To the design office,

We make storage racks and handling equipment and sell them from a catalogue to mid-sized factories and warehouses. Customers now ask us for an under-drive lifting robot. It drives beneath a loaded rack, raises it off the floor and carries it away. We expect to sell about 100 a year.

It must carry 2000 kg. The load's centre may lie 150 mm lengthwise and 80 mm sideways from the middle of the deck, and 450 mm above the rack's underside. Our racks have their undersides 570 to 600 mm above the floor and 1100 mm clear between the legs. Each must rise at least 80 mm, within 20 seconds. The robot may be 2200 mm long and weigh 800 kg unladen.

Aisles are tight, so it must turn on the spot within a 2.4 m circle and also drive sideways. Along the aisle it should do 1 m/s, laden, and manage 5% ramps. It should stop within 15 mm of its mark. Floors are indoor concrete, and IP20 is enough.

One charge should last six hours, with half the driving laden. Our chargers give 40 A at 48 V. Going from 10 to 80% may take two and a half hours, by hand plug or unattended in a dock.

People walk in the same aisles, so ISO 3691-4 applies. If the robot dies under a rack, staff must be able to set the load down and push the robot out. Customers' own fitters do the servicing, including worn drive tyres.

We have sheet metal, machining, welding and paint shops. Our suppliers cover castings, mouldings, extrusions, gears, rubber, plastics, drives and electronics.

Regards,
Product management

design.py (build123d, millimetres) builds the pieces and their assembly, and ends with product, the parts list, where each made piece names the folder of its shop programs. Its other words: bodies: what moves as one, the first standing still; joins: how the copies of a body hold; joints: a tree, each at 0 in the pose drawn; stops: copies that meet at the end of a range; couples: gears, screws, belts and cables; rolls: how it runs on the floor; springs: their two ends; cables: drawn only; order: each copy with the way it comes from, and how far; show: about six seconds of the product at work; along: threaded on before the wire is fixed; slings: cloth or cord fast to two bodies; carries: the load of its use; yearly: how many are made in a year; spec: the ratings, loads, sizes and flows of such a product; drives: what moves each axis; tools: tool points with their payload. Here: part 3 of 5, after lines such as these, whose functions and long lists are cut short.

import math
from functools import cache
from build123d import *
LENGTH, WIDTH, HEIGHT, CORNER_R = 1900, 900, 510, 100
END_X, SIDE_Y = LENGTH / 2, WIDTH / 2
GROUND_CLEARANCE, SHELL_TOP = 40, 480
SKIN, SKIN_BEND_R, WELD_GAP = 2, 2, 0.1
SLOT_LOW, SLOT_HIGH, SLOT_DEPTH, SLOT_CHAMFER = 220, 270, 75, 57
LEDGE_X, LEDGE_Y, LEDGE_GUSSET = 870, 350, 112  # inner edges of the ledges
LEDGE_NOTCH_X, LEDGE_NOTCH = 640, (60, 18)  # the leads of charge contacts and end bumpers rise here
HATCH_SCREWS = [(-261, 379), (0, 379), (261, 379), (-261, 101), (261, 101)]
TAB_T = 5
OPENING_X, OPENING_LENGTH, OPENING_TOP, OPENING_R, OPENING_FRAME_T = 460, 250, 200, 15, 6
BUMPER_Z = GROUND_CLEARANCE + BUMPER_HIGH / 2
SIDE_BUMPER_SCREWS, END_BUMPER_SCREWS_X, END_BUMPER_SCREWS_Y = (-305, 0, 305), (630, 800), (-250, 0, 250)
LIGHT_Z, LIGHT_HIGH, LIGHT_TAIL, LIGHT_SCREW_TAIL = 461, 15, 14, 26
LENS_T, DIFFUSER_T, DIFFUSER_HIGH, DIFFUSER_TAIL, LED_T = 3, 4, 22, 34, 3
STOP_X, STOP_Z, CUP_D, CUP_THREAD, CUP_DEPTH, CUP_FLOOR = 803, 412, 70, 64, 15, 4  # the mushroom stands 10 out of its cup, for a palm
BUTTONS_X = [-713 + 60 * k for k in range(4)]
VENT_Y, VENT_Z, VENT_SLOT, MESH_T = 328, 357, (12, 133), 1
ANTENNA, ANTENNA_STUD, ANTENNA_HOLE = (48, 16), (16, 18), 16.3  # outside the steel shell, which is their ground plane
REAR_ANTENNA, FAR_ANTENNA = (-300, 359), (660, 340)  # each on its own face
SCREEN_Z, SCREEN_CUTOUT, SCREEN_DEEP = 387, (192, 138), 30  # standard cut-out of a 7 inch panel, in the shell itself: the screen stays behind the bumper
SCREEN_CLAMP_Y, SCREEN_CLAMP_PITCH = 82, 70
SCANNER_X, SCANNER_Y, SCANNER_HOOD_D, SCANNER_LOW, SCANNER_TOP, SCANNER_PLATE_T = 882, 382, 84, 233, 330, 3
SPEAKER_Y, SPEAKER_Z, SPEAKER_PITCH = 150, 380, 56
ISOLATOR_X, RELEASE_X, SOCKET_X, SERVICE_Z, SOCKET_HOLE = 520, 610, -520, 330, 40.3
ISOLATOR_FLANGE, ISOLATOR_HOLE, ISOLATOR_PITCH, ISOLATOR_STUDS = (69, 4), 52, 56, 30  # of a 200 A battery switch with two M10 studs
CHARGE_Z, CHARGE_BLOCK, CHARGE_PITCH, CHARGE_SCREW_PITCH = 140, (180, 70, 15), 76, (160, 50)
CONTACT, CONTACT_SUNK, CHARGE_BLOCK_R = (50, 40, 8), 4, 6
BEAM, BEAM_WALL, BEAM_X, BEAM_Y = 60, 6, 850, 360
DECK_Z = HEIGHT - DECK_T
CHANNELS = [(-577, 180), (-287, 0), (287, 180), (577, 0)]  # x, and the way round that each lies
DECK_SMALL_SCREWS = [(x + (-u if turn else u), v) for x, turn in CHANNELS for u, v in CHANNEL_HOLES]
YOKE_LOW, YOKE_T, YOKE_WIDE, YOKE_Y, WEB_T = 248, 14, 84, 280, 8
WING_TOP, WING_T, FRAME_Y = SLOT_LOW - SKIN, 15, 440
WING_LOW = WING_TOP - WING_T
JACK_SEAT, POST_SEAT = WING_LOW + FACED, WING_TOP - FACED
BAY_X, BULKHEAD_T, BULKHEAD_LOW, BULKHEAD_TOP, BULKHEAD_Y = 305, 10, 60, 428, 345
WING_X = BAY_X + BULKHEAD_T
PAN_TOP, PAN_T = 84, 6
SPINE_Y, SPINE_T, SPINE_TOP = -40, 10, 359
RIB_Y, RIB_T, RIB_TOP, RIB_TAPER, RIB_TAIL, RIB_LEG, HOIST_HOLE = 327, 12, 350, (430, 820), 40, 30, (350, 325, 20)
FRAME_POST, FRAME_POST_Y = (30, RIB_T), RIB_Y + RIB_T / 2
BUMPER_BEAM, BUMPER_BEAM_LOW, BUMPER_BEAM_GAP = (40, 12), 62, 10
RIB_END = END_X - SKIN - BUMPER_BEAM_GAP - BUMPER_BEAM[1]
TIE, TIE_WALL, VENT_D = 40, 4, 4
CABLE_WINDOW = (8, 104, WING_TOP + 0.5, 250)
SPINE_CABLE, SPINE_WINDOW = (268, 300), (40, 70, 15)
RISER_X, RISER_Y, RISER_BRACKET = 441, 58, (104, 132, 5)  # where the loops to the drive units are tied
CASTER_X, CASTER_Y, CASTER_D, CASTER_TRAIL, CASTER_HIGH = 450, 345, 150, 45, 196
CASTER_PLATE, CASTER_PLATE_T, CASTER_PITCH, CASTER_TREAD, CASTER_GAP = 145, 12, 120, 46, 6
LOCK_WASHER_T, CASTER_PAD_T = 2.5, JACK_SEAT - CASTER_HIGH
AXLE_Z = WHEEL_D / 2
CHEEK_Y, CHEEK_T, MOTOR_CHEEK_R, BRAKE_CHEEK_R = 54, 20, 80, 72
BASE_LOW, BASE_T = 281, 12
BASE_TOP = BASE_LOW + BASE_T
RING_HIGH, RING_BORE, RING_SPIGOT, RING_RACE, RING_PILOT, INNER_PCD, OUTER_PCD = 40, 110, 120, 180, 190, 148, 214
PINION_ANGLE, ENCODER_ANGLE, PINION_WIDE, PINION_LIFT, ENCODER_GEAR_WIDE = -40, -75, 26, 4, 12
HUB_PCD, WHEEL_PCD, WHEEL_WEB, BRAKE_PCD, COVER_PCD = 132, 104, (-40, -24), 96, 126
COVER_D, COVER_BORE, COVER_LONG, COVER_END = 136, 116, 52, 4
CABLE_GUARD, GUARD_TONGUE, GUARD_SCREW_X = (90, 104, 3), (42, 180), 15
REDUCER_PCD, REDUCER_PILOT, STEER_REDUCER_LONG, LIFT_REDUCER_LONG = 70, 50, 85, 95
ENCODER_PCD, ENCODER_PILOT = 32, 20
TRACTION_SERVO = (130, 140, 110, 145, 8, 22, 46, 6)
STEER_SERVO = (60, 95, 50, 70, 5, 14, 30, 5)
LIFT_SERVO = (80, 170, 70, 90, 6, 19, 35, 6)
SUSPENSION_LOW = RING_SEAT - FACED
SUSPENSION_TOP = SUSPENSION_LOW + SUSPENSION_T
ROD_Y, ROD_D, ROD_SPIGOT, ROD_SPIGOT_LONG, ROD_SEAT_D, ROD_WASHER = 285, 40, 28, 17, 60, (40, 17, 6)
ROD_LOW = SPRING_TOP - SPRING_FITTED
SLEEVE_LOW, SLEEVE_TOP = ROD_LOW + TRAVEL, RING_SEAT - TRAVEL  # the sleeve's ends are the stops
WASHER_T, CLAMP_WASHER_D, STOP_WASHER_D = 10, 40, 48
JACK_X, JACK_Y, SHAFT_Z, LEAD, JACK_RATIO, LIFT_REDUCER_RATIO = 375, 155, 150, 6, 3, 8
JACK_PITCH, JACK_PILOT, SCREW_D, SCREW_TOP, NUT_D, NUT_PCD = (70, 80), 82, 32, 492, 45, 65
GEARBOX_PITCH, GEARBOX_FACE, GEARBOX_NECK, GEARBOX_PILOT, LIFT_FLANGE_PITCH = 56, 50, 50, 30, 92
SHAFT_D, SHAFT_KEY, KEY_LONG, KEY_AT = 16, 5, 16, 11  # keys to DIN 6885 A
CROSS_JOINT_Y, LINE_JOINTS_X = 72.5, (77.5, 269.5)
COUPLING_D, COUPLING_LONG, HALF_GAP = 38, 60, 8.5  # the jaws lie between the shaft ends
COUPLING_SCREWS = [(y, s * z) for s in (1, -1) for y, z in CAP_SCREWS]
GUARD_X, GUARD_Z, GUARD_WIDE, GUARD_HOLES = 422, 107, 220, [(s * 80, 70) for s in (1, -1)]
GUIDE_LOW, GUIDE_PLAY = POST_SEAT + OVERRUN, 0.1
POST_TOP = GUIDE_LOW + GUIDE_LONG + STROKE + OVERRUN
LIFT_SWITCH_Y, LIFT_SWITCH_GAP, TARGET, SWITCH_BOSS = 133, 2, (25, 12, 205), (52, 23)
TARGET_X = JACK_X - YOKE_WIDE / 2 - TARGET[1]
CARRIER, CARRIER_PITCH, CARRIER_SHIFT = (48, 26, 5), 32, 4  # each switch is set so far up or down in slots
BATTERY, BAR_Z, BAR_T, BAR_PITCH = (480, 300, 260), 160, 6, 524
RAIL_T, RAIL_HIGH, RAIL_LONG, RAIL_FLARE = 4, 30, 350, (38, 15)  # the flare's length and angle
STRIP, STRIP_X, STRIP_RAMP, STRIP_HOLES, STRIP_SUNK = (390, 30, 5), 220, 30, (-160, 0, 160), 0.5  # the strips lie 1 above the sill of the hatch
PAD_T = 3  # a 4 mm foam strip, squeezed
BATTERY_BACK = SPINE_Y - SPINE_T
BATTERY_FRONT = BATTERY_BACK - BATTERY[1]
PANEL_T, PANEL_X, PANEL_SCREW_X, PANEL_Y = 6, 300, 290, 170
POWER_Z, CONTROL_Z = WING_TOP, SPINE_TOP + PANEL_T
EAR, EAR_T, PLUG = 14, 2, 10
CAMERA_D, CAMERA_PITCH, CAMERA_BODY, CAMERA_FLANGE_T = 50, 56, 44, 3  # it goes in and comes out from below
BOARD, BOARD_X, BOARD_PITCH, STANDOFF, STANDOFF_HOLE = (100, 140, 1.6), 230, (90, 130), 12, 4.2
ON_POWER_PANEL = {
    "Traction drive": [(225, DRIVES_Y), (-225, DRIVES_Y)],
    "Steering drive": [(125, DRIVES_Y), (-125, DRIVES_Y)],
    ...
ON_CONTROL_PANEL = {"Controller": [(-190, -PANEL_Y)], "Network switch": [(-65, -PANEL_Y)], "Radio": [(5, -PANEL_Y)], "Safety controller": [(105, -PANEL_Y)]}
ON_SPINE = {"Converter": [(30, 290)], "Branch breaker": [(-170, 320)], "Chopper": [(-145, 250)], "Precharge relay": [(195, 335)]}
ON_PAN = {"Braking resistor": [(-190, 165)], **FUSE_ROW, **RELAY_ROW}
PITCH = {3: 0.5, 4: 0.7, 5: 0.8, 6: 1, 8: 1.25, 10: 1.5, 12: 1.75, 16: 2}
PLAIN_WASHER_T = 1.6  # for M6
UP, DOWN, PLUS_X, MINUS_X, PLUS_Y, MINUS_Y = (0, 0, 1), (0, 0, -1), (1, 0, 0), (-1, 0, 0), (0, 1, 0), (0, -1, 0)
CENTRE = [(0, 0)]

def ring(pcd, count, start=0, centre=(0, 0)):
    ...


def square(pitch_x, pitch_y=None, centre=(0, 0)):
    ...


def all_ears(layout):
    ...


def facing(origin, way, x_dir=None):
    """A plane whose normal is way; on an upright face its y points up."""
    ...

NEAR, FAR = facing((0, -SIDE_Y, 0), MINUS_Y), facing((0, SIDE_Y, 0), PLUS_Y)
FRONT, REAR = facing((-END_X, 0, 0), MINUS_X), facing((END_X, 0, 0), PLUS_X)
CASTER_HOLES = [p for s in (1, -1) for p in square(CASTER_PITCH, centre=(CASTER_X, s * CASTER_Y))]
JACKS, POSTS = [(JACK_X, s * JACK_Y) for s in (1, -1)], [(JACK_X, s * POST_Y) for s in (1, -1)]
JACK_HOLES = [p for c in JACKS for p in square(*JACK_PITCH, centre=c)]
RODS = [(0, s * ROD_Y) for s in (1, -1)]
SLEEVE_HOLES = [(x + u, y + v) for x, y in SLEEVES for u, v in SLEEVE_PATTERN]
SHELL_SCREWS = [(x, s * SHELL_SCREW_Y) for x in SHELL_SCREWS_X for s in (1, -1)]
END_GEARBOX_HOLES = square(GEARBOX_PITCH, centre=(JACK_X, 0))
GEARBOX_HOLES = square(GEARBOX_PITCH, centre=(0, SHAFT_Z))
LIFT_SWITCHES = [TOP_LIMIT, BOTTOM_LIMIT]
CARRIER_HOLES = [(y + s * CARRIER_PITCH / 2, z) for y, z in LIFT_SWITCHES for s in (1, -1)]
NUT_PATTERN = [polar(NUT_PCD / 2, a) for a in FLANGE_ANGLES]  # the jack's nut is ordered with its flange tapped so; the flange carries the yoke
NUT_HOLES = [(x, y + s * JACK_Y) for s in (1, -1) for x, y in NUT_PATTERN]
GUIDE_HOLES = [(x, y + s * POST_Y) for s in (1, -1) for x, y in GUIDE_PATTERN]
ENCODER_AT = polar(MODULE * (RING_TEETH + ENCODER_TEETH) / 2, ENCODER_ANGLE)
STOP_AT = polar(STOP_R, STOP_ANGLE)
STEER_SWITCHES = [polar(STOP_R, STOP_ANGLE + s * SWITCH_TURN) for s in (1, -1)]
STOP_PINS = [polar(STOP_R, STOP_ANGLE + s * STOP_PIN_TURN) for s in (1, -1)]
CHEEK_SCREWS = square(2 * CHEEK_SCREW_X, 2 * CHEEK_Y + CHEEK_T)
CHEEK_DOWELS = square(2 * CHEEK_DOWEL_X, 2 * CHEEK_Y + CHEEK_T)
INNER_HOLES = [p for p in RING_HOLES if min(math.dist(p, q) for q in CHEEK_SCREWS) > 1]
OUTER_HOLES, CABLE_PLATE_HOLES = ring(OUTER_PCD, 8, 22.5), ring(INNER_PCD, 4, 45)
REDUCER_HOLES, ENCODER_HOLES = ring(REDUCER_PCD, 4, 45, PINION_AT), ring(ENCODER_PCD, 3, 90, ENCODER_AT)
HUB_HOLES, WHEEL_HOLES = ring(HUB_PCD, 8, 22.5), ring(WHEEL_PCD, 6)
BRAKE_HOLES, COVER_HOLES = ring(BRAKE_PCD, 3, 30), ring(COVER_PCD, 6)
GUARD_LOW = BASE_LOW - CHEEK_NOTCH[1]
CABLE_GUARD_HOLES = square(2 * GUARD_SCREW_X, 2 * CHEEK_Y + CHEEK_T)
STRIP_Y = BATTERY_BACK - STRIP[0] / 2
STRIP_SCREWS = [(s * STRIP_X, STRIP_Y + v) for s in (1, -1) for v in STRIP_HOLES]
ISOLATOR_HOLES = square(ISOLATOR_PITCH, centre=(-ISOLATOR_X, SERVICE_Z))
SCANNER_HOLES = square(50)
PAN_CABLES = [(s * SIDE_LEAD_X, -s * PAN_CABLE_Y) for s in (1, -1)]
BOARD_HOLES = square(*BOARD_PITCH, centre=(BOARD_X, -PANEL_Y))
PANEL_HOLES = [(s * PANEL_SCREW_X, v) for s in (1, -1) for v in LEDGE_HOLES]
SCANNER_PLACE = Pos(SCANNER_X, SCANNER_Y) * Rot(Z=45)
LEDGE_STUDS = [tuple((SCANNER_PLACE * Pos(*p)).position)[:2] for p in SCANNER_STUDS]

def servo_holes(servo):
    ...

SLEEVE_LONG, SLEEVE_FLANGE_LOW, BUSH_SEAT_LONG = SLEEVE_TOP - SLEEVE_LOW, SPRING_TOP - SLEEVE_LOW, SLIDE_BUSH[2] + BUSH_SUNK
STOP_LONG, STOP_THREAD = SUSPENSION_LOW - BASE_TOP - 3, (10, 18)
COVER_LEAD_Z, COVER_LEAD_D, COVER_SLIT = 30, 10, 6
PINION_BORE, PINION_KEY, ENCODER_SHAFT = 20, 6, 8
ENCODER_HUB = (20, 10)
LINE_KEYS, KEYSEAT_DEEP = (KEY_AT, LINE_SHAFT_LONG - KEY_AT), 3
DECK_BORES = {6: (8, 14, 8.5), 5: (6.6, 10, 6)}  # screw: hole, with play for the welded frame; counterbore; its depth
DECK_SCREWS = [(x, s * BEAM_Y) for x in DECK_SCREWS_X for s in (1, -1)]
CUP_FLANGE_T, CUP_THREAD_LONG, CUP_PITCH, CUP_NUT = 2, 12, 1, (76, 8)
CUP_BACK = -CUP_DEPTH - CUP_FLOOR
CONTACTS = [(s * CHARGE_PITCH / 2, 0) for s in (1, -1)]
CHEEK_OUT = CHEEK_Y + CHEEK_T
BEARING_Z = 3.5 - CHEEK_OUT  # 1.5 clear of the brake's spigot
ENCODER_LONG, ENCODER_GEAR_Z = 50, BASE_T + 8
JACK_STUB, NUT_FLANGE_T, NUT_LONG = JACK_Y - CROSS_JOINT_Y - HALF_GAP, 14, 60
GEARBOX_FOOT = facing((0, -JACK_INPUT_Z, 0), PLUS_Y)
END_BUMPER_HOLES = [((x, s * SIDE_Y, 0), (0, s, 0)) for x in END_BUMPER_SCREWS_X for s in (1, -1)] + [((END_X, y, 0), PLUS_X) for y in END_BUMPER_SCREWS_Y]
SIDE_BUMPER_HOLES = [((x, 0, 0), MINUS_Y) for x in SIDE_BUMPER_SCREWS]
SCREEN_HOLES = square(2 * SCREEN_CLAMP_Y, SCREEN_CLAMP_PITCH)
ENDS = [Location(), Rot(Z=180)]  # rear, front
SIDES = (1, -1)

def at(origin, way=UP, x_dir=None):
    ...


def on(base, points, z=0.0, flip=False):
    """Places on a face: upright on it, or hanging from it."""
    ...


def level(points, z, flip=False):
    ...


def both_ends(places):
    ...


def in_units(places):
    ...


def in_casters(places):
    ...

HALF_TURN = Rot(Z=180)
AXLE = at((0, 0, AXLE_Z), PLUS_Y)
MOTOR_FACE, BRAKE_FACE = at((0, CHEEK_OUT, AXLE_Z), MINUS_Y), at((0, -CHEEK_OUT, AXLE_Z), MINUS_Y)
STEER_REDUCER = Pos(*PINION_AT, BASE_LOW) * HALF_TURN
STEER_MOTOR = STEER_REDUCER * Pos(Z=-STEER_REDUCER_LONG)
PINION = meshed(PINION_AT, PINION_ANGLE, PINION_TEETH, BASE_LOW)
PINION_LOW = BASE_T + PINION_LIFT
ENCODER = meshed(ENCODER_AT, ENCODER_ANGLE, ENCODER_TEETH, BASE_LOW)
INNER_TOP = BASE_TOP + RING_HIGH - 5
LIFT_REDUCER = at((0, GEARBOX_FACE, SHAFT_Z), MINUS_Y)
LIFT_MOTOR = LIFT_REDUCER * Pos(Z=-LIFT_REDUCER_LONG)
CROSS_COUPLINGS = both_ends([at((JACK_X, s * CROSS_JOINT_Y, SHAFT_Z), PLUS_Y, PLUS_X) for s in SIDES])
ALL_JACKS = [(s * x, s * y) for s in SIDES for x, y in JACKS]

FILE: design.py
JACK_INPUTS = [at((x, y, SHAFT_Z), PLUS_Y, (math.copysign(1, x), 0, 0)) for x, y in ALL_JACKS]
LINE_COUPLINGS = [at((s * x, 0, SHAFT_Z), PLUS_X, UP) for s in SIDES for x in LINE_JOINTS_X]
LINE_SHAFTS = [at((s * (LINE_JOINTS_X[0] + HALF_GAP), 0, SHAFT_Z), (s, 0, 0), UP) for s in SIDES]
CORNERS = [Pos(i * (END_X - CORNER_R), j * (SIDE_Y - CORNER_R), LIGHT_Z) * Rot(Z=90 * k) for k, (i, j) in enumerate([(1, 1), (-1, 1), (-1, -1), (1, -1)])]
LIGHT_FIXINGS = [c * f for c in CORNERS for f in (at((CORNER_R, -LIGHT_SCREW_TAIL, 0), PLUS_X), at((-LIGHT_SCREW_TAIL, CORNER_R, 0), PLUS_Y))]
STOPS = [(s * STOP_X, STOP_Z) for s in (-1, 1)]
SCREEN = FRONT.location * Pos(0, SCREEN_Z)
SCANNER = Pos(Z=SCANNER_TOP) * SCANNER_PLACE
CHARGE = REAR.location * Pos(0, CHARGE_Z)
SPEAKER_HOLES = square(SPEAKER_PITCH, centre=(SPEAKER_Y, SPEAKER_Z))
SPINE_BACK = at((0, SPINE_Y, 0), PLUS_Y)
BAY_FACE = at((BAY_X, 0, 0), PLUS_X)
BOARD_Z = SPINE_TOP + STANDOFF

AT = {
    # frame
    "Floor pan": [Pos(Z=PAN_TOP - PAN_T)],
    "Bulkhead": [at((x, 0, 0), PLUS_X) for x in (BAY_X, -WING_X)],
    "Spine": [at((0, SPINE_Y, 0), MINUS_Y)],
    "Tie tube": [Pos(0, s * (BULKHEAD_Y - TIE / 2), BULKHEAD_TOP - TIE / 2) * Rot(X=180) for s in SIDES],
    "Wing plate": both_ends([Pos(Z=WING_LOW)]),
    "Wing rib": both_ends([at((0, y, 0), MINUS_Y) for y in (RIB_Y + RIB_T, -RIB_Y)]),
    "Frame post": both_ends([at((BAY_X - FRAME_POST[0] / 2, s * FRAME_POST_Y + FRAME_POST[1] / 2, (PAN_TOP + BULKHEAD_TOP - TIE) / 2), MINUS_Y) for s in SIDES]),
    "Bumper beam": both_ends([at((RIB_END, 0, BUMPER_BEAM_LOW + BUMPER_BEAM[0] / 2), PLUS_X)]),
    "Riser bracket": [at((s * (RISER_X + 8), RISER_Y, WING_TOP), (s, 0, 0)) for s in SIDES],
    "Panel ledge": [at((s * BAY_X, y, z - PANEL_T), DOWN, (0, -s, 0)) for y, z in ((PANEL_Y, POWER_Z), (-PANEL_Y, CONTROL_Z)) for s in SIDES],
    "Battery rail": [at((s * (BATTERY[0] / 2 + 1), BATTERY_BACK, PAN_TOP + RAIL_HIGH / 2), (0, 0, s), MINUS_Y) for s in SIDES],
    "Slide strip": [at((s * STRIP_X, STRIP_Y, PAN_TOP), UP, MINUS_Y) for s in SIDES],
    "Strip screw": level(STRIP_SCREWS, PAN_TOP + STRIP[2] - STRIP_SUNK),
    "Battery lug": [at((s * BAR_PITCH / 2, BATTERY_FRONT - PAD_T + SPINE_T, BAR_Z), MINUS_Y, (s, 0, 0)) for s in SIDES],
    # casters
    "Caster pad": in_casters([Pos(Z=CASTER_HIGH)]),
    "Caster plate": in_casters([Location()]),
    "Caster fork": in_casters([Location()]),
    "Caster wheel": in_casters([at((-CASTER_TRAIL, s * (CASTER_GAP + CASTER_TREAD) / 2, CASTER_D / 2), PLUS_Y) for s in SIDES]),
    "Caster washer": both_ends(level(CASTER_HOLES, CASTER_HIGH - CASTER_PLATE_T, flip=True)),

    "Caster screw": both_ends(level(CASTER_HOLES, CASTER_HIGH - CASTER_PLATE_T - LOCK_WASHER_T, flip=True)),
    # suspension
    "Slide sleeve": in_units(level(RODS, SLEEVE_LOW)),
    "Slide bush": in_units([Pos(*p) * end for p in RODS for end in (Pos(Z=SLEEVE_LOW + BUSH_SEAT_LONG) * Rot(X=180), Pos(Z=SLEEVE_TOP - BUSH_SEAT_LONG))]),
    "Sleeve screw": both_ends(level(SLEEVE_HOLES, WING_TOP + PLAIN_WASHER_T)),
    "Sleeve washer": both_ends(level(SLEEVE_HOLES, WING_TOP)),
    "Suspension plate": in_units([Pos(Z=SUSPENSION_LOW)]),
    "Slide rod": in_units(level(RODS, ROD_LOW)),
    "Rod washer": in_units(level(RODS, SUSPENSION_TOP)),
    "Rod screw": in_units(level(RODS, SUSPENSION_TOP + ROD_WASHER[2])),
    "Suspension spring": in_units(level(RODS, ROD_LOW)),
    "Spring seat": in_units(level(RODS, ROD_LOW, flip=True)),
    "Seat screw": in_units(level(RODS, ROD_LOW - WASHER_T, flip=True)),
    "Steering stop": in_units(level([STOP_AT], SUSPENSION_LOW - STOP_LONG)),
    "Stop screw": in_units(level([STOP_AT], SUSPENSION_TOP)),
    # steering
    "Slewing outer ring": in_units([Pos(Z=BASE_TOP)]),
    "Slewing inner ring": in_units([Pos(Z=BASE_TOP)]),
    "Outer ring screw": in_units(level(OUTER_HOLES, SUSPENSION_TOP)),
    "Inner ring screw": in_units(level(INNER_HOLES, INNER_TOP - 10)),
    "Cable plate": in_units([Pos(Z=INNER_TOP)]),
    "Cable plate screw": in_units(level(CABLE_PLATE_HOLES, INNER_TOP + SKIN)),
    "Grommet": in_units([Pos(Z=INNER_TOP)]),
    "Base plate": in_units([Pos(Z=BASE_LOW)]),
    "Stop pin": in_units(level(STOP_PINS, BASE_TOP)),
    "Steering switch": in_units(level(STEER_SWITCHES, BASE_TOP + 1)),
    "Steering switch nut": in_units(level(STEER_SWITCHES, BASE_LOW, flip=True)),
    "Steering reducer case": in_units([STEER_REDUCER]),
    "Steering reducer carrier": in_units([PINION]),
    "Steering reducer sun": in_units([STEER_REDUCER]),
    "Steering reducer screw": in_units(level(REDUCER_HOLES, BASE_TOP)),
    "Steering stator": in_units([STEER_MOTOR]),
    "Steering rotor": in_units([STEER_MOTOR]),
    "Steering motor screw": in_units(on(STEER_MOTOR, servo_holes(STEER_SERVO), -1.5 * STEER_SERVO[4], flip=True)),
    "Pinion": in_units([PINION * Pos(Z=PINION_LOW)]),
    "Pinion washer": in_units([PINION * Pos(Z=PINION_LOW + PINION_WIDE)]),
    "Pinion screw": in_units([PINION * Pos(Z=PINION_LOW + PINION_WIDE + 2)]),
    "Encoder case": in_units([Pos(*ENCODER_AT, BASE_LOW)]),
    "Encoder shaft": in_units([ENCODER]),
    "Encoder screw": in_units(level(ENCODER_HOLES, BASE_TOP)),
    "Encoder gear": in_units([ENCODER * Pos(Z=ENCODER_GEAR_Z)]),
    "Encoder set screw": in_units([ENCODER * at((ENCODER_SHAFT / 2 + 5.5, 0, ENCODER_GEAR_Z + ENCODER_GEAR_WIDE + ENCODER_HUB[1] / 2), PLUS_X)]),
    # traction
    "Motor cheek": in_units([AXLE * Pos(Z=CHEEK_Y)]),
    "Brake cheek": in_units([BRAKE_FACE * Pos(Z=-CHEEK_T)]),
    "Cheek dowel": in_units(level(CHEEK_DOWELS, BASE_LOW - 12)),
    "Cheek screw": in_units(level(CHEEK_SCREWS, INNER_TOP - 10)),
    "Cable guard": in_units([Pos(Z=GUARD_LOW)]),
    "Cable guard screw": in_units(level(CABLE_GUARD_HOLES, GUARD_LOW + CABLE_GUARD[2])),
    "Hub reducer case": in_units([AXLE]),
    "Hub reducer carrier": in_units([AXLE]),
    "Hub reducer sun": in_units([AXLE]),
    "Hub screw": in_units(on(AXLE, HUB_HOLES, CHEEK_OUT)),
    "Wheel centre": in_units([AXLE]),
    "Wheel tyre": in_units([AXLE]),
    "Wheel screw": in_units(on(AXLE, WHEEL_HOLES, WHEEL_WEB[0], flip=True)),
    "Bearing inner ring": in_units([AXLE * Pos(Z=BEARING_Z)]),
    "Bearing outer ring": in_units([AXLE * Pos(Z=BEARING_Z)]),
    "Traction stator": in_units([MOTOR_FACE]),
    "Traction rotor": in_units([MOTOR_FACE * HALF_TURN]),
    "Traction motor screw": in_units(on(MOTOR_FACE, servo_holes(TRACTION_SERVO), -1.5 * TRACTION_SERVO[4], flip=True)),
    "Brake body": in_units([BRAKE_FACE]),
    "Brake disc": in_units([BRAKE_FACE * HALF_TURN]),
    "Brake screw": in_units(on(BRAKE_FACE, BRAKE_HOLES, 25)),
    "Brake cover": in_units([BRAKE_FACE]),
    "Cover screw": in_units(on(BRAKE_FACE, COVER_HOLES, COVER_LONG)),
    "Cover sleeve": in_units([Pos(0, -CHEEK_OUT - COVER_LEAD_Z, AXLE_Z + COVER_BORE / 2)]),
    # lift drive
    "Jack case": level(ALL_JACKS, JACK_SEAT),
    "Jack spindle": level(ALL_JACKS, JACK_SEAT),
    "Jack nut": level(ALL_JACKS, YOKE_LOW),
    "Jack input": JACK_INPUTS,
    "Jack screw": both_ends(level(JACK_HOLES, WING_TOP)),
    "End gearbox case": both_ends([at((JACK_X, 0, SHAFT_Z), MINUS_X)]),
    "End gearbox output": both_ends([at((JACK_X, 0, SHAFT_Z), PLUS_Y, PLUS_X)]),
    "End gearbox input": both_ends([at((JACK_X, 0, SHAFT_Z), MINUS_X, UP)]),
    "End gearbox screw": both_ends(level(END_GEARBOX_HOLES, WING_TOP)),
    "Middle gearbox case": [at((0, 0, SHAFT_Z), PLUS_Y)],
    "Middle gearbox output": [at((0, 0, SHAFT_Z), PLUS_X, UP)],
    "Middle gearbox input": [at((0, 0, SHAFT_Z), PLUS_Y, PLUS_X)],
    "Middle gearbox screw": on(at((0, BATTERY_BACK, 0), MINUS_Y), GEARBOX_HOLES),
    "Lift reducer case": [LIFT_REDUCER],
    "Lift reducer carrier": [LIFT_REDUCER],
    "Lift reducer sun": [LIFT_REDUCER],
    "Lift reducer screw": on(LIFT_REDUCER, square(LIFT_FLANGE_PITCH), -10, flip=True),
    "Lift stator": [LIFT_MOTOR],
    "Lift rotor": [LIFT_MOTOR],
    "Lift motor screw": on(LIFT_MOTOR, servo_holes(LIFT_SERVO), -1.5 * LIFT_SERVO[4], flip=True),
    "Line shaft": LINE_SHAFTS,
    "Shaft key": [p * Pos(SHAFT_D / 2 - KEYSEAT_DEEP, 0, z) for p in LINE_SHAFTS for z in LINE_KEYS]
                 + [p * Pos(SHAFT_D / 2 - KEYSEAT_DEEP, 0, math.copysign(JACK_STUB - KEY_AT, -p.position.Y)) for p in JACK_INPUTS],
    "Coupling base": CROSS_COUPLINGS + LINE_COUPLINGS,
    "Coupling cap": [c * Rot(X=a) for c in CROSS_COUPLINGS + LINE_COUPLINGS for a in (0, 180)],
    "Coupling screw": [c * at((7, y, z), PLUS_X) for c in CROSS_COUPLINGS + LINE_COUPLINGS for y, z in COUPLING_SCREWS],
    "Shaft guard": ENDS,
    "Guard screw": both_ends(on(at((WING_X + SKIN, 0, 0), PLUS_X), GUARD_HOLES)),
    "Switch carrier": on(BAY_FACE, LIFT_SWITCHES, -CARRIER[2]),
    "Carrier screw": on(BAY_FACE, CARRIER_HOLES, -CARRIER[2], flip=True),
    "Lift switch": on(BAY_FACE, LIFT_SWITCHES, TARGET_X - LIFT_SWITCH_GAP - BAY_X),
    "Lift switch nut": on(BAY_FACE, LIFT_SWITCHES, -CARRIER[2], flip=True),
    # guides, lift frame and deck
    "Guide post": both_ends(level(POSTS, POST_SEAT)),
    "Clamp washer": both_ends(level(POSTS, JACK_SEAT, flip=True)),
    "Foot screw": both_ends(level(POSTS, JACK_SEAT - WASHER_T, flip=True)),
    "Stop washer": both_ends(level(POSTS, POST_TOP)),
    "Post screw": both_ends(level(POSTS, POST_TOP + WASHER_T)),
    "Guide bush": both_ends(level(POSTS, GUIDE_LOW)),
    "Guide screw": both_ends(on(Pos(JACK_X, 0), GUIDE_HOLES, YOKE_LOW + YOKE_T)),
    "Yoke plate": both_ends([Pos(JACK_X, 0, YOKE_LOW)]),
    "Yoke web": both_ends([at((JACK_X + x, 0, YOKE_LOW + YOKE_T), PLUS_X) for x in (-YOKE_WIDE / 2, YOKE_WIDE / 2 - WEB_T)]),
    "Switch target": [at((TARGET_X, y, YOKE_LOW + TARGET[2] / 2), PLUS_X, UP) for y, _ in LIFT_SWITCHES],
    "Nut screw": both_ends(on(Pos(JACK_X, 0), NUT_HOLES, YOKE_LOW + YOKE_T)),
    "Lift beam": [Pos(0, s * BEAM_Y, DECK_Z - BEAM / 2) for s in SIDES],
    "End tube": both_ends([Pos(BEAM_X - TIE / 2 - 10, 0, DECK_Z - TIE / 2) * Rot(Z=90) * Rot(X=180)]),
    "Cross channel": [at((x, 0, DECK_Z), DOWN, MINUS_Y if turn else PLUS_Y) for x, turn in CHANNELS],
    "Bellows": [Pos(Z=SHELL_TOP)],
    "Deck": [Pos(Z=DECK_Z)],
    "Deck washer": level(DECK_SCREWS, HEIGHT - DECK_BORES[6][2]),
    "Deck screw": level(DECK_SCREWS, HEIGHT - DECK_BORES[6][2] + PLAIN_WASHER_T),
    "Small deck screw": level(DECK_SMALL_SCREWS, HEIGHT - DECK_BORES[5][2]),
    # shell
    "Near band": [Location()],
    "Far band": [Location()],
    "Rear skirt": [ENDS[0]],
    "Front skirt": [ENDS[1]],
    "Side skirt": both_ends(on(NEAR, CENTRE, -SKIN)),
    "Opening frame": both_ends(on(NEAR, [(s * OPENING_X, 0) for s in SIDES], -SKIN - OPENING_FRAME_T)),
    "Lower ledge": both_ends([Pos(Z=WING_TOP)]),
    "Slot wall": both_ends([Pos(Z=SLOT_LOW)]),
    "Upper ledge": both_ends([Pos(Z=SLOT_HIGH)]),
    "Top rim": both_ends([Pos(Z=SHELL_TOP - SKIN)]),
    "Shell washer": both_ends(level(SHELL_SCREWS, SLOT_LOW)),
    "Shell screw": both_ends(level(SHELL_SCREWS, SLOT_LOW + PLAIN_WASHER_T)),
    "Hatch top": both_ends([Pos(0, -SIDE_Y)]),
    "Hatch foot": both_ends([Pos(0, -SIDE_Y)]),
    "Hatch tab": both_ends([NEAR.location * Pos(x, z, -SKIN - TAB_T) * Rot(Z=180 * (z < SLOT_LOW)) for x, z in HATCH_SCREWS]),
    "Hatch screw": both_ends(on(NEAR, HATCH_SCREWS)),
    "End bumper": both_ends([Pos(Z=BUMPER_Z)]),
    "Side bumper": both_ends([Pos(0, -SIDE_Y, BUMPER_Z)]),
    "Bumper screw": both_ends([at((x - SKIN * u, y - SKIN * v, BUMPER_Z), (-u, -v, 0)) for (x, y, _), (u, v, _) in END_BUMPER_HOLES] + on(NEAR, [(x, BUMPER_Z) for x in SIDE_BUMPER_SCREWS], -SKIN, flip=True)),
    # fittings
    "Screen": [SCREEN],
    "Screen glass": [SCREEN],
    "Screen clamp": [SCREEN * turn * Pos(SCREEN_CLAMP_Y, 0, -SCREEN_DEEP) for turn in ENDS],
    "Screen screw": on(SCREEN, SCREEN_HOLES, -SCREEN_DEEP - SKIN, flip=True),
    "Light lens": CORNERS,
    "Light diffuser": CORNERS,
    "LED strip": CORNERS,
    "Light screw": LIGHT_FIXINGS,
    "Light nut": [f * Pos(Z=-SKIN - WELD_GAP - DIFFUSER_T) * Rot(X=180) for f in LIGHT_FIXINGS],
    "Stop cup": both_ends(on(NEAR, STOPS)),
    "Cup nut": both_ends(on(NEAR, STOPS, -SKIN, flip=True)),
    "Stop switch": both_ends(on(NEAR, STOPS, -CUP_DEPTH)),
    "Stop mushroom": both_ends(on(NEAR, STOPS, -CUP_DEPTH)),
    "Stop switch nut": both_ends(on(NEAR, STOPS, CUP_BACK, flip=True)),
    "Push button": on(NEAR, [(x, STOP_Z) for x in BUTTONS_X]),
    "Isolator": on(FAR, [(-ISOLATOR_X, SERVICE_Z)]),
    "Isolator screw": on(FAR, ISOLATOR_HOLES, ISOLATOR_FLANGE[1]),
    "Isolator nut": on(FAR, ISOLATOR_HOLES, -SKIN, flip=True),
    "Release switch": on(FAR, [(-RELEASE_X, SERVICE_Z)]),
    "Panel nut": on(NEAR, [(x, STOP_Z) for x in BUTTONS_X], -SKIN, flip=True) + on(FAR, [(-RELEASE_X, SERVICE_Z)], -SKIN, flip=True),
    "Charge socket": on(FAR, [(-SOCKET_X, SERVICE_Z)]),
    "Socket nut": on(FAR, [(-SOCKET_X, SERVICE_Z)], -SKIN, flip=True),
    "Vent mesh": on(FRONT, [(-VENT_Y, VENT_Z)], -SKIN, flip=True),
    "Antenna": on(REAR, [REAR_ANTENNA]) + on(FAR, [FAR_ANTENNA]),
    "Antenna nut": on(REAR, [REAR_ANTENNA], -SKIN, flip=True) + on(FAR, [FAR_ANTENNA], -SKIN, flip=True),
    "Speaker": on(REAR, [(SPEAKER_Y, SPEAKER_Z)], -SKIN, flip=True),
    "Speaker screw": on(REAR, SPEAKER_HOLES),
    "Speaker nut": on(REAR, SPEAKER_HOLES, -SKIN - 3, flip=True),
    "Scanner": both_ends([SCANNER]),
    "Scanner plate": both_ends([SCANNER]),
    "Scanner screw": both_ends(on(SCANNER, SCANNER_HOLES, SCANNER_PLATE_T)),
    "Scanner stud": both_ends(level(LEDGE_STUDS, SCANNER_TOP + 12)),
    "Ledge nut": both_ends(level(LEDGE_STUDS, SLOT_HIGH, flip=True) + level(LEDGE_STUDS, SLOT_HIGH + SKIN)),
    "Levelling nut": both_ends(level(LEDGE_STUDS, SCANNER_TOP, flip=True)),
    "Scanner nut": both_ends(level(LEDGE_STUDS, SCANNER_TOP + SCANNER_PLATE_T)),
    "Charge block": [CHARGE],
    "Charge contact": on(CHARGE, CONTACTS, CHARGE_BLOCK[2] - CONTACT_SUNK),
    "Contact screw": on(CHARGE, CONTACTS, CHARGE_BLOCK[2] - CONTACT_SUNK + CONTACT[2]),
    "Contact nut": on(CHARGE, CONTACTS, flip=True),
    "Block screw": on(CHARGE, square(*CHARGE_SCREW_PITCH), CHARGE_BLOCK[2]),
    "Clinch nut": on(CHARGE, square(*CHARGE_SCREW_PITCH), -SKIN, flip=True),
    # battery and electrics
    "Battery": [Pos(0, BATTERY_FRONT, PAN_TOP + STRIP[2])],
    "Battery pad": [at((0, BATTERY_FRONT, BAR_Z), MINUS_Y)],
    "Battery bar": [at((0, BATTERY_FRONT - PAD_T, BAR_Z), MINUS_Y)],
    "Bar screw": [at((s * BAR_PITCH / 2, BATTERY_FRONT - PAD_T - BAR_T, BAR_Z), MINUS_Y) for s in SIDES],
    "Ledge trim": both_ends([Pos(LEDGE_NOTCH_X, LEDGE_Y + LEDGE_NOTCH[1] / 2, WING_TOP)]),
    "Pan grommet": level(PAN_CABLES, PAN_TOP - PAN_T),
    "Spine trim": on(at((0, SPINE_Y, 0), MINUS_Y), [SPINE_CABLE]),
    "Bulkhead trim": [at((x, sum(CABLE_WINDOW[:2]) / 2, sum(CABLE_WINDOW[2:]) / 2), PLUS_X) for x in (BAY_X, -WING_X)],
    "Camera": [Pos(Z=PAN_TOP - PAN_T)],
    "Camera screw": level(square(CAMERA_PITCH), PAN_TOP - PAN_T - CAMERA_FLANGE_T, flip=True),
    "Power panel": [Pos(Z=POWER_Z - PANEL_T)],
    "Control panel": [Pos(Z=CONTROL_Z - PANEL_T)],
    "Panel screw": [Pos(x, y + v, z) for y, z in ((PANEL_Y, POWER_Z), (-PANEL_Y, CONTROL_Z)) for x, v in PANEL_HOLES],
    **{name: [p * Rot(Z=180 * (name == "Lift drive")) for p in level(points, POWER_Z)] for name, points in ON_POWER_PANEL.items()},
    **{name: level(points, CONTROL_Z) for name, points in ON_CONTROL_PANEL.items()},
    **{name: on(SPINE_BACK, [(-x, z) for x, z in points]) for name, points in ON_SPINE.items()},
    **{name: level(points, PAN_TOP) for name, points in ON_PAN.items()},
    "Power unit screw": level(all_ears(ON_POWER_PANEL), POWER_Z + EAR_T),
    "Control unit screw": level(all_ears(ON_CONTROL_PANEL), CONTROL_Z + EAR_T),
    "Spine unit screw": on(SPINE_BACK, [(-x, z) for x, z in all_ears(ON_SPINE)], EAR_T),
    "Pan unit screw": level(all_ears(ON_PAN), PAN_TOP + EAR_T),
    "Standoff": level(BOARD_HOLES, SPINE_TOP),
    "Light board": [Pos(BOARD_X, -PANEL_Y, BOARD_Z)],
    "Board screw": level(BOARD_HOLES, BOARD_Z + BOARD[2]),
}


# ================================================================ The product

FRAME_STEEL, SHELL_STEEL, PLAIN_STEEL, TURNING_STEEL = "structural steel S355", "steel DC01", "mild steel S235", "free-cutting steel 11SMnPb30"
ALUMINIUM, BRONZE = "aluminium 6061-T6", "phosphor bronze"
BLUE, BLACK, GREY, CAST_GREY = "#3f6fc0 paint", "#222222 paint", "#505357 paint", "#6d7f8c paint"
ZINC, BLACKENED, RUBBER = "zinc steel", "blackened steel", "black rubber"
CASTER = "twin-wheel swivel castor 150 mm, 1200 kg, forged head, crowned treads of cast polyurethane on steel, ball bearings"
SLEWING_RING = "slewing bearing with external gear, module 2.5, 98 teeth, sealed, with a spigot on each ring"
WHEEL = "polyurethane drive wheel 250 x 100 on an iron centre, 1500 kg"
HUB_GEAR = "planetary hub reducer 31.43:1 with main bearings, lip seal and through shaft"
STEER_GEAR, LIFT_GEAR = "planetary reducer 40:1, size 80", "planetary reducer 8:1, size 80, square flange"
TRACTION_MOTOR = "servo motor 48 V 2.5 kW 7.96 Nm 3000 rpm with incremental sin/cos safety encoder"
STEER_MOTOR_NAME = "servo motor 48 V 400 W 1.27 Nm 3000 rpm with encoder"
LIFT_MOTOR_NAME = "servo motor 48 V 1 kW 3.18 Nm 3000 rpm with 24 V holding brake, absolute encoder and second shaft end"
BRAKE, BEARING = "spring-applied brake 24 V 25 W, size 8 Nm, with springs for 6 Nm", "ball bearing 6010-2RS, 50 x 80 x 16"
ENCODER_NAME, PROXIMITY_SWITCH = "multi-turn absolute safety encoder 24 V", "inductive proximity switch M12, 24 V"
JACK = "lead screw jack Tr32 x 6, self-locking, 20 kN, with 3:1 bevel gearbox, thrust bearings, bronze flange nut and safety nut"
END_GEARBOX, MIDDLE_GEARBOX = "bevel gearbox 1:1, size 80, foot mounted", "bevel gearbox 1:1, size 90, hollow input"
COUPLING = "split-hub jaw coupling 16 mm, 21 Nm, 42 Nm peak, with keyways"  # its caps come with it, but go on later and so are named apart
SCREEN_NAME, STOP_BUTTON = "7 inch touch panel 24 V 6 W", "emergency stop switch 22 mm, two normally closed contacts"


def made(name, material, finish):
    return {"folder": name.lower().replace(" ", "_"), "material": material, "finish": finish}


def unit(name, grams, finish, threads=None):
    return {"bought": name, "grams": grams, "finish": finish, **({"threads": threads} if threads else {})}


def tapped(d, points, z, depth, plane=Plane.XY, pitch=None):
    return [{"male": False, "d": d, "pitch": pitch or PITCH[d], "from": tuple(plane.from_local_coords((x, y, z))), "to": tuple(plane.from_local_coords((x, y, z + depth)))} for x, y in points]


def barrel(d, pitch, z0, z1):
    return [{"male": True, "d": d, "pitch": pitch, "from": (0, 0, z0), "to": (0, 0, z1)}]


def every(*names):
    return [f"{name}-{k + 1}" for name in names for k in range(len(AT[name]))]


def share(k, parts, *names):
    """The copies of these pieces that belong to the k-th of several like assemblies."""
    return [c for name in names for n in [len(AT[name]) // parts] for c in every(name)[k * n:(k + 1) * n]]


def one(name, k=0):
    return f"{name}-{k + 1}"


def place(copy):
    name, _, number = copy.rpartition("-")
    return AT[name][int(number) - 1]


def origin(copy):
    return [round(v, 3) for v in place(copy).position]


def axis(copy, way=UP):
    """A direction of the piece, as the copy lies in the product."""
    return [round(v, 4) for v in (place(copy) * Pos(*way)).position - place(copy).position]


def scaled(way, by):
    return [v * by for v in way]


PIECES = {
    "Floor pan": made("Floor pan", FRAME_STEEL, GREY),
    "Bulkhead": made("Bulkhead", FRAME_STEEL, GREY),
    "Spine": made("Spine", FRAME_STEEL, GREY),
    "Tie tube": made("Tie tube", FRAME_STEEL, GREY),
    "Wing plate": made("Wing plate", FRAME_STEEL, GREY),
    "Wing rib": made("Wing rib", FRAME_STEEL, GREY),
    "Frame post": made("Frame post", FRAME_STEEL, GREY),
    "Bumper beam": made("Bumper beam", FRAME_STEEL, GREY),
    "Riser bracket": made("Riser bracket", FRAME_STEEL, GREY),
    "Panel ledge": made("Panel ledge", FRAME_STEEL, GREY),
    "Battery rail": made("Battery rail", FRAME_STEEL, GREY),
    "Battery lug": made("Battery lug", FRAME_STEEL, GREY),
    "Slide strip": made("Slide strip", "acetal (POM)", "white plastic"),
    "Strip screw": {"bought": "ISO10642 M4x10"},
    "Caster pad": made("Caster pad", PLAIN_STEEL, ZINC),
    "Caster plate": unit(CASTER, 2800, BLACK),
    "Caster fork": unit(CASTER, 3100, BLACK),
    "Caster wheel": unit(CASTER, 2400, "#262626 plastic"),
    "Caster washer": unit("wedge-locking washer pair M12, 13 x 19.5 x 2.5", 3, BLACKENED),
    "Caster screw": {"bought": "ISO4017 M12x35", "finish": "blackened steel"},
    "Slide sleeve": made("Slide sleeve", FRAME_STEEL, BLACKENED),
    "Slide bush": unit("plain bearing bush ISO 3547, 40 x 44 x 30, steel-backed with PTFE lining", 58, "steel"),
    "Sleeve washer": {"bought": "ISO7089 M8"},
    "Sleeve screw": {"bought": "ISO4762 M8x25"},
    "Suspension plate": made("Suspension plate", FRAME_STEEL, BLACK),
    "Slide rod": made("Slide rod", "hardened shaft steel", "chrome"),
    "Rod washer": unit("heavy washer DIN 7349, 17 x 40 x 6", 48, ZINC),
    "Rod screw": {"bought": "ISO4762 M16x40"},
    "Suspension spring": made("Suspension spring", "spring steel", BLACK),
    "Spring seat": made("Spring seat", PLAIN_STEEL, ZINC),
    "Seat screw": {"bought": "ISO10642 M12x30"},
    "Steering stop": made("Steering stop", TURNING_STEEL, ZINC),
    "Stop screw": {"bought": "ISO4762 M10x35"},
    "Slewing outer ring": unit(SLEWING_RING, 5200, BLACKENED, tapped(8, OUTER_HOLES, RING_HIGH, -20)),
    "Slewing inner ring": unit(SLEWING_RING, 4400, BLACKENED, tapped(5, CABLE_PLATE_HOLES, RING_HIGH - 5, -12)),
    "Outer ring screw": {"bought": "ISO4762 M8x35"},
    "Inner ring screw": {"bought": "ISO4762 M8x35"},
    "Cable plate": made("Cable plate", PLAIN_STEEL, ZINC),
    "Cable plate screw": {"bought": "ISO7380 M5x10", "finish": "blackened steel"},
    "Grommet": {**unit("cable grommet for a 68 hole", 18, RUBBER), "material": "rubber EPDM"},
    "Base plate": {**made("Base plate", FRAME_STEEL, BLACKENED), "threads": tapped(12, STEER_SWITCHES, 0, BASE_T, pitch=1)},
    "Stop pin": {"bought": "ISO4762 M10x12"},
    "Steering switch": unit(PROXIMITY_SWITCH, 25, "nickel", barrel(12, 1, 0, -35)),
    "Steering switch nut": unit("lock nut M12 x 1 for a proximity switch", 4, "nickel", tapped(12, CENTRE, 0, 4, pitch=1)),
    "Steering reducer case": unit(STEER_GEAR, 1600, "aluminium", tapped(6, ring(REDUCER_PCD, 4, 45), 0, -14) + tapped(5, servo_holes(STEER_SERVO), -STEER_REDUCER_LONG, 15)),
    "Steering reducer carrier": unit(STEER_GEAR, 700, "steel", tapped(6, CENTRE, PINION_LOW + PINION_WIDE - 0.5, -16)),
    "Steering reducer sun": unit(STEER_GEAR, 220, "steel"),
    "Steering reducer screw": {"bought": "ISO10642 M6x25"},
    "Steering stator": unit(STEER_MOTOR_NAME, 1000, BLACK),
    "Steering rotor": unit(STEER_MOTOR_NAME, 380, "steel"),
    "Steering motor screw": {"bought": "ISO4762 M5x20"},
    "Pinion": made("Pinion", "case-hardening steel 16MnCr5", "steel"),
    "Pinion washer": unit("shaft end washer 6.6 x 28 x 2", 9, ZINC),
    "Pinion screw": {"bought": "ISO7380 M6x16", "finish": "blackened steel"},
    "Encoder case": unit(ENCODER_NAME, 150, "aluminium", tapped(3, ring(ENCODER_PCD, 3, 90), 0, -10)),
    "Encoder shaft": unit(ENCODER_NAME, 30, "steel"),
    "Encoder screw": {"bought": "ISO10642 M3x20"},
    "Encoder gear": made("Encoder gear", ALUMINIUM, "aluminium"),
    "Encoder set screw": {"bought": "ISO4026 M4x6"},
    "Motor cheek": made("Motor cheek", FRAME_STEEL, BLACKENED),
    "Brake cheek": made("Brake cheek", FRAME_STEEL, BLACKENED),
    "Cheek dowel": {"bought": "ISO2338 6x20"},
    "Cheek screw": {"bought": "ISO4762 M8x55"},
    "Cable guard": made("Cable guard", PLAIN_STEEL, ZINC),
    "Cable guard screw": {"bought": "ISO10642 M4x10"},
    "Hub reducer case": unit(HUB_GEAR, 7000, BLACKENED, tapped(8, HUB_HOLES, CHEEK_Y, -16)),
    "Hub reducer carrier": unit(HUB_GEAR, 5000, "steel", tapped(10, WHEEL_HOLES, WHEEL_WEB[1], 20)),
    "Hub reducer sun": unit(HUB_GEAR, 580, "steel"),
    "Hub screw": {"bought": "ISO10642 M8x35"},
    "Wheel centre": unit(WHEEL, 8000, BLACK),
    "Wheel tyre": unit(WHEEL, 1750, "#d9731e plastic"),
    "Wheel screw": {"bought": "ISO4762 M10x30"},
    "Bearing inner ring": unit(BEARING, 110, "steel"),
    "Bearing outer ring": unit(BEARING, 150, "steel"),
    "Traction stator": unit(TRACTION_MOTOR, 6500, BLACK),
    "Traction rotor": unit(TRACTION_MOTOR, 2600, "steel"),
    "Traction motor screw": {"bought": "ISO4762 M8x30"},
    "Brake body": unit(BRAKE, 2300, ZINC),
    "Brake disc": unit(BRAKE, 200, "steel"),
    "Brake screw": {"bought": "ISO4762 M6x40"},
    "Brake cover": made("Brake cover", ALUMINIUM, "aluminium"),
    "Cover screw": {"bought": "ISO4762 M5x60"},
    "Cover sleeve": {**unit("split cable sleeve 5 x 10 x 12", 1, RUBBER), "material": "rubber EPDM"},
    "Jack case": unit(JACK, 4000, CAST_GREY, tapped(8, square(*JACK_PITCH), 0, -18)),
    "Jack spindle": unit(JACK, 2500, "steel"),
    "Jack nut": unit(JACK, 950, "bronze", tapped(6, NUT_PATTERN, 0, -NUT_FLANGE_T)),
    "Jack input": unit(JACK, 330, "steel"),
    "Jack screw": {"bought": "ISO4762 M8x30"},

    "End gearbox case": unit(END_GEARBOX, 2800, CAST_GREY, tapped(8, square(GEARBOX_PITCH), 0, -18, GEARBOX_FOOT)),
    "End gearbox output": unit(END_GEARBOX, 350, "steel"),
    "End gearbox input": unit(END_GEARBOX, 250, "steel"),
    "End gearbox screw": {"bought": "ISO10642 M8x30"},
    "Middle gearbox case": unit(MIDDLE_GEARBOX, 3600, CAST_GREY, tapped(8, square(LIFT_FLANGE_PITCH), GEARBOX_FACE, -12) + tapped(8, square(GEARBOX_PITCH), SPINE_Y, 12)),
    "Middle gearbox output": unit(MIDDLE_GEARBOX, 360, "steel"),
    "Middle gearbox input": unit(MIDDLE_GEARBOX, 200, "steel"),
    "Middle gearbox screw": {"bought": "ISO10642 M8x20"},
    "Lift reducer case": unit(LIFT_GEAR, 2300, "aluminium", tapped(6, servo_holes(LIFT_SERVO), -LIFT_REDUCER_LONG, 15)),
    "Lift reducer carrier": unit(LIFT_GEAR, 650, "steel"),
    "Lift reducer sun": unit(LIFT_GEAR, 240, "steel"),
    "Lift reducer screw": {"bought": "ISO4762 M8x20"},
    "Lift stator": unit(LIFT_MOTOR_NAME, 3100, BLACK),
    "Lift rotor": unit(LIFT_MOTOR_NAME, 1250, "steel"),
    "Lift motor screw": {"bought": "ISO4762 M6x20"},
    "Line shaft": made("Line shaft", "steel C45", BLACKENED),
    "Shaft key": unit("parallel key DIN 6885 A 5 x 5 x 16", 3, "steel"),
    "Coupling base": unit(COUPLING, 240, BLACKENED, tapped(5, COUPLING_SCREWS, -0.5, -12, Plane.YZ)),
    "Coupling cap": unit(COUPLING + ", cap", 65, BLACKENED),
    "Coupling screw": {"bought": "ISO4762 M5x16"},
    "Shaft guard": made("Shaft guard", SHELL_STEEL, BLACK),
    "Guard screw": {"bought": "ISO7380 M5x10", "finish": "blackened steel"},
    "Switch carrier": {**made("Switch carrier", PLAIN_STEEL, ZINC), "threads": tapped(12, CENTRE, 0, CARRIER[2], pitch=1)},
    "Carrier screw": {"bought": "ISO4762 M5x12"},
    "Lift switch": unit("inductive safety switch M12, 24 V, 4 mm range", 25, "nickel", barrel(12, 1, 0, -35)),
    "Lift switch nut": unit("lock nut M12 x 1 for a proximity switch", 4, "nickel", tapped(12, CENTRE, 0, 4, pitch=1)),
    "Guide post": made("Guide post", "hardened shaft steel", "chrome"),
    "Clamp washer": made("Clamp washer", PLAIN_STEEL, ZINC),
    "Foot screw": {"bought": "ISO4762 M12x35"},
    "Stop washer": made("Stop washer", PLAIN_STEEL, ZINC),
    "Post screw": {"bought": "ISO10642 M12x30"},
    "Guide bush": made("Guide bush", BRONZE, "bronze"),
    "Guide screw": {"bought": "ISO4762 M6x25"},
    "Yoke plate": made("Yoke plate", FRAME_STEEL, BLACK),
    "Yoke web": made("Yoke web", FRAME_STEEL, BLACK),
    "Switch target": made("Switch target", FRAME_STEEL, BLACK),
    "Lift beam": made("Lift beam", FRAME_STEEL, BLACK),
    "End tube": made("End tube", FRAME_STEEL, BLACK),
    "Cross channel": made("Cross channel", FRAME_STEEL, BLACK),
    "Nut screw": {"bought": "ISO4762 M6x25"},
    "Bellows": {**unit("folding bellows 1870 x 870, 240 open, coated fabric with self-adhesive hook-and-loop rims", 700, RUBBER), "material": "fabric"},
    "Deck": made("Deck", ALUMINIUM, "#55565a paint"),
    "Deck washer": {"bought": "ISO7089 M6", "finish": "blackened steel"},
    "Deck screw": {"bought": "ISO4762 M6x12", "finish": "blackened steel"},
    "Small deck screw": {"bought": "ISO4762 M5x12", "finish": "blackened steel"},
    "Near band": made("Near band", SHELL_STEEL, BLUE),
    "Far band": made("Far band", SHELL_STEEL, BLUE),
    "Rear skirt": made("Rear skirt", SHELL_STEEL, BLUE),
    "Front skirt": made("Front skirt", SHELL_STEEL, BLUE),
    "Side skirt": made("Side skirt", SHELL_STEEL, BLUE),
    "Opening frame": made("Opening frame", PLAIN_STEEL, BLUE),
    "Lower ledge": made("Lower ledge", SHELL_STEEL, BLUE),
    "Slot wall": made("Slot wall", SHELL_STEEL, BLUE),
    "Upper ledge": made("Upper ledge", SHELL_STEEL, BLUE),
    "Top rim": made("Top rim", SHELL_STEEL, BLUE),
    "Hatch top": made("Hatch top", SHELL_STEEL, BLUE),
    "Hatch foot": made("Hatch foot", SHELL_STEEL, BLUE),
    "Hatch tab": made("Hatch tab", SHELL_STEEL, BLUE),
    "Shell washer": unit("large washer ISO 7093, 6.4 x 18 x 1.6", 3, ZINC),
    "Shell screw": {"bought": "ISO4762 M6x12"},
    "Hatch screw": {"bought": "ISO7380 M5x8", "finish": "blackened steel"},
    "End bumper": unit("safety edge 25 x 40 with 8k2 resistor, on an aluminium rail bent to a U", 1500, RUBBER, [t for mouth, way in END_BUMPER_HOLES for t in tapped(5, CENTRE, 0, 11, facing(mouth, way))]),
    "Side bumper": unit("safety edge 25 x 40 with 8k2 resistor, on a straight aluminium rail", 620, RUBBER, [t for mouth, way in SIDE_BUMPER_HOLES for t in tapped(5, CENTRE, 0, 11, facing(mouth, way))]),
    "Bumper screw": {"bought": "ISO7380 M5x10", "finish": "blackened steel"},
    "Screen": unit(SCREEN_NAME, 520, "#5c5c5e plastic", tapped(4, SCREEN_HOLES, -SCREEN_DEEP, 10)),
    "Screen glass": unit(SCREEN_NAME, 70, "#dbe8f4 plastic"),
    "Screen clamp": made("Screen clamp", SHELL_STEEL, ZINC),
    "Screen screw": {"bought": "ISO4762 M4x10"},
    "Light lens": made("Light lens", "acrylic", "#12dcf5 plastic"),
    "Light diffuser": made("Light diffuser", "acrylic", "#12dcf5 plastic"),
    "LED strip": unit("self-adhesive LED strip 24 V 2 W, cyan", 8, "white plastic"),
    "Light screw": {"bought": "ISO7380 M4x12", "finish": "blackened steel"},
    "Light nut": {"bought": "ISO10511 M4"},
    "Stop cup": {**made("Stop cup", "acetal (POM)", "#d8c012 plastic"), "threads": barrel(CUP_THREAD, CUP_PITCH, 0, -CUP_THREAD_LONG)},
    "Cup nut": {**made("Cup nut", "acetal (POM)", "black plastic"), "threads": tapped(CUP_THREAD, CENTRE, 0, CUP_NUT[1], pitch=CUP_PITCH)},
    "Stop switch": unit(STOP_BUTTON, 40, "black plastic", barrel(22, 1, 0, -18)),
    "Stop mushroom": unit(STOP_BUTTON, 15, "#d01818 plastic"),
    "Stop switch nut": unit("panel nut M22 x 1", 8, "nickel", tapped(22, CENTRE, 0, 5, pitch=1)),
    "Panel nut": unit("panel nut M22 x 1", 8, "nickel", tapped(22, CENTRE, 0, 5, pitch=1)),
    "Push button": unit("push button switch 22 mm, stainless, 24 V 2 A", 35, "stainless steel", barrel(22, 1, 0, -18)),
    "Isolator": unit("battery isolator switch 48 V 200 A, with two M10 studs", 280, "#d01818 plastic"),
    "Isolator screw": {"bought": "ISO7380 M4x12", "finish": "blackened steel"},
    "Isolator nut": {"bought": "ISO10511 M4"},
    "Release switch": unit("key switch 22 mm, 24 V 6 A, two contacts", 45, "stainless steel", barrel(22, 1, 0, -18)),
    "Charge socket": unit("touch-proof charging socket 60 V 63 A with two pairs of pilot contacts and cap", 120, "black plastic", barrel(40, 1.5, 0, -18)),
    "Socket nut": unit("panel nut M40 x 1.5", 25, "nickel", tapped(40, CENTRE, 0, 6, pitch=1.5)),
    "Vent mesh": unit("blackened stainless wire mesh 26 x 149 with self-adhesive rim", 4, BLACKENED),
    "Antenna": unit("through-hole puck antenna 2.4 and 5 GHz, for a metal panel", 60, "black plastic", barrel(ANTENNA_STUD[0], 1.5, 0, -ANTENNA_STUD[1])),
    "Antenna nut": unit("panel nut M16 x 1.5", 7, "nickel", tapped(ANTENNA_STUD[0], CENTRE, 0, 5, pitch=1.5)),
    "Speaker": unit("loudspeaker 8 ohm 3 W", 110, "black plastic"),
    "Speaker screw": {"bought": "ISO7380 M4x12", "finish": "blackened steel"},
    "Speaker nut": {"bought": "ISO10511 M4"},
    "Scanner": unit("safety laser scanner, 270 degrees, 24 V 4 W", 700, "black plastic", tapped(5, SCANNER_HOLES, 0, -10)),
    "Scanner plate": made("Scanner plate", PLAIN_STEEL, ZINC),
    "Scanner screw": {"bought": "ISO7380 M5x10", "finish": "blackened steel"},
    "Scanner stud": {"bought": "ROD M6x80"},
    "Ledge nut": {"bought": "ISO4032 M6"},
    "Levelling nut": {"bought": "ISO4032 M6"},
    "Scanner nut": {"bought": "ISO4032 M6"},
    "Charge block": made("Charge block", "phenolic laminate", "black plastic"),
    "Charge contact": made("Charge contact", "copper", "silver"),
    "Contact screw": {"bought": "ISO10642 M8x35"},
    "Contact nut": {"bought": "ISO7040 M8"},
    "Block screw": {"bought": "ISO7380 M5x20", "finish": "blackened steel"},
    "Clinch nut": {"bought": "CLINCH M5"},
    "Battery": unit("LiFePO4 battery pack 48 V 105 Ah with BMS protection and thermistors", 48000, "#30343a paint"),
    "Battery pad": {**unit("self-adhesive foam strip 30 x 4", 10, RUBBER), "material": "foam"},
    "Ledge trim": {**unit("self-adhesive edge trim for 2 sheet, three sides", 3, RUBBER), "material": "rubber EPDM"},
    "Pan grommet": {**unit("cable grommet for a 24 hole in 6 plate", 6, RUBBER), "material": "rubber EPDM"},
    "Spine trim": {**unit("self-adhesive edge trim for 10 plate", 9, RUBBER), "material": "rubber EPDM"},
    "Bulkhead trim": {**unit("self-adhesive edge trim for 10 plate, three sides", 7, RUBBER), "material": "rubber EPDM"},
    "Battery bar": made("Battery bar", PLAIN_STEEL, ZINC),
    "Bar screw": {"bought": "ISO4762 M8x16"},
    "Camera": unit("floor code camera 24 V 4 W", 180, "black plastic"),
    "Camera screw": {"bought": "ISO4762 M4x8"},
    "Power panel": made("Power panel", "aluminium 5052-H32", "aluminium"),
    "Control panel": made("Control panel", "aluminium 5052-H32", "aluminium"),
    "Panel screw": {"bought": "ISO7380 M5x12", "finish": "blackened steel"},
    "Traction drive": unit("servo drive 48 V 70 A, 180 A peak, with 24 V logic supply, STO and encoder output", 1500, BLACK),
    "Steering drive": unit("servo drive 48 V 15 A, 40 A peak, with 24 V logic supply, STO and encoder output", 650, BLACK),
    "Lift drive": unit("servo drive 48 V 30 A, 40 A peak, with 24 V logic supply and STO", 850, BLACK),
    "Contactor": unit("DC contactor 200 A, 24 V coil, with mirror contact", 430, "black plastic"),
    "Socket contactor": unit("DC contactor 100 A, 24 V coil", 400, "black plastic"),
    "Bus block": unit("fused two-pole distribution block 200 A", 380, "grey plastic"),
    "Converter": unit("DC/DC converter 48 V to 24 V 15 A", 750, "aluminium"),
    "Branch breaker": unit("electronic circuit breaker 24 V, eight current-limited channels of 1 to 6 A, with remote reset", 250, "grey plastic"),
    "Fuse": unit("fuse 150 A 80 V in its holder", 160, "black plastic"),
    "Charge fuse": unit("fuse 63 A 80 V in its holder", 160, "black plastic"),
    "Control fuse": unit("fuse 10 A 80 V in its holder", 30, "black plastic"),
    "Precharge relay": unit("precharge relay 60 V 5 A, 24 V coil, with 22 ohm 50 W resistor", 110, "aluminium"),
    "Brake relay": unit("two-channel safety brake relay 24 V, three outputs of 2 A, force-guided, with read-back and a release input", 160, "#e6c414 plastic"),
    "Release battery": unit("LiFePO4 buffer battery 24 V 1.5 Ah with charger, 5 A fuse, BMS protection and thermistor", 420, "#30343a plastic"),
    "Chopper": unit("braking chopper 48 V 80 A, switching at 58 V", 380, "aluminium"),
    "Braking resistor": unit("braking resistor 0.8 ohm, 300 W, 5 kW for 2 s, in an aluminium case, with thermal cut-out", 1250, "aluminium"),
    "Controller": unit("vehicle controller with inertial sensor, 24 V 18 W", 900, "#3a3d42 paint"),
    "Network switch": unit("Ethernet switch 24 V 3 W", 250, "grey plastic"),
    "Radio": unit("Wi-Fi client 802.11ac, 24 V 5 W", 220, "grey plastic"),
    "Safety controller": unit("safety controller with speed monitor, 24 V 9 W", 650, "#e6c414 plastic"),
    "Power unit screw": {"bought": "ISO4762 M4x8"},
    "Control unit screw": {"bought": "ISO4762 M4x8"},
    "Spine unit screw": {"bought": "ISO4762 M4x8"},
    "Pan unit screw": {"bought": "ISO4762 M4x8"},
    "Standoff": {"bought": "STANDOFF M3x12"},
    "Light board": made("Light board", "FR4", "green plastic"),
    "Board screw": {"bought": "ISO4762 M3x6"},
}

END_NAMES = ("rear", "front")
CORNER_NAMES = ("rear right", "rear left", "front left", "front right")
COUPLING_PARTS = ("Coupling base", "Coupling cap", "Coupling screw")
LIFT_FRAME = ("Yoke plate", "Yoke web", "Switch target", "Lift beam", "End tube", "Cross channel")
STEERED = ("Slewing inner ring", "Inner ring screw", "Cable plate", "Cable plate screw", "Grommet", "Base plate", "Stop pin", "Steering switch", "Steering switch nut",
           "Steering reducer case", "Steering reducer screw", "Steering stator", "Steering motor screw", "Encoder case", "Encoder screw", "Motor cheek", "Brake cheek",
           "Cheek dowel", "Cheek screw", "Hub reducer case", "Hub screw", "Bearing outer ring", "Traction stator", "Traction motor screw", "Brake body", "Brake screw",
           "Brake cover", "Cover screw", "Cover sleeve", "Cable guard", "Cable guard screw")
SPRUNG = ("Suspension plate", "Slide rod", "Rod washer", "Rod screw", "Spring seat", "Seat screw", "Steering stop", "Stop screw", "Slewing outer ring", "Outer ring screw")

BODIES = {
    "frame": every("Floor pan"),
    "deck": every("Deck", "Deck washer", "Deck screw", "Small deck screw", "Guide bush", "Guide screw", "Jack nut", "Nut screw", *LIFT_FRAME),
    "line shaft": every("Line shaft", "Middle gearbox output", "End gearbox input") + share(0, 2, "Shaft key") + share(1, 2, *COUPLING_PARTS),
    "lift carrier": every("Lift reducer carrier", "Middle gearbox input"),
    "lift rotor": every("Lift rotor", "Lift reducer sun"),
}
JOINTS, COUPLES, DRIVES, TRAVEL_STOPS, WHEELS, SPRINGS = [], [], [], [], [], []


def hinge(name, parent, copy, way=None, **more):
    """The body of this name turns about the z axis of one of its copies."""
    JOINTS.append({"name": name, "type": "hinge", "on": parent, "moves": name, "at": origin(copy), "axis": way or axis(copy), **more})


def geared(follows, drive, ratio, follower, driver, bought=True):
    COUPLES.append({"follows": follows, "drive": drive, "ratio": ratio, "between": [follower, driver], **({"unit": True} if bought else {})})
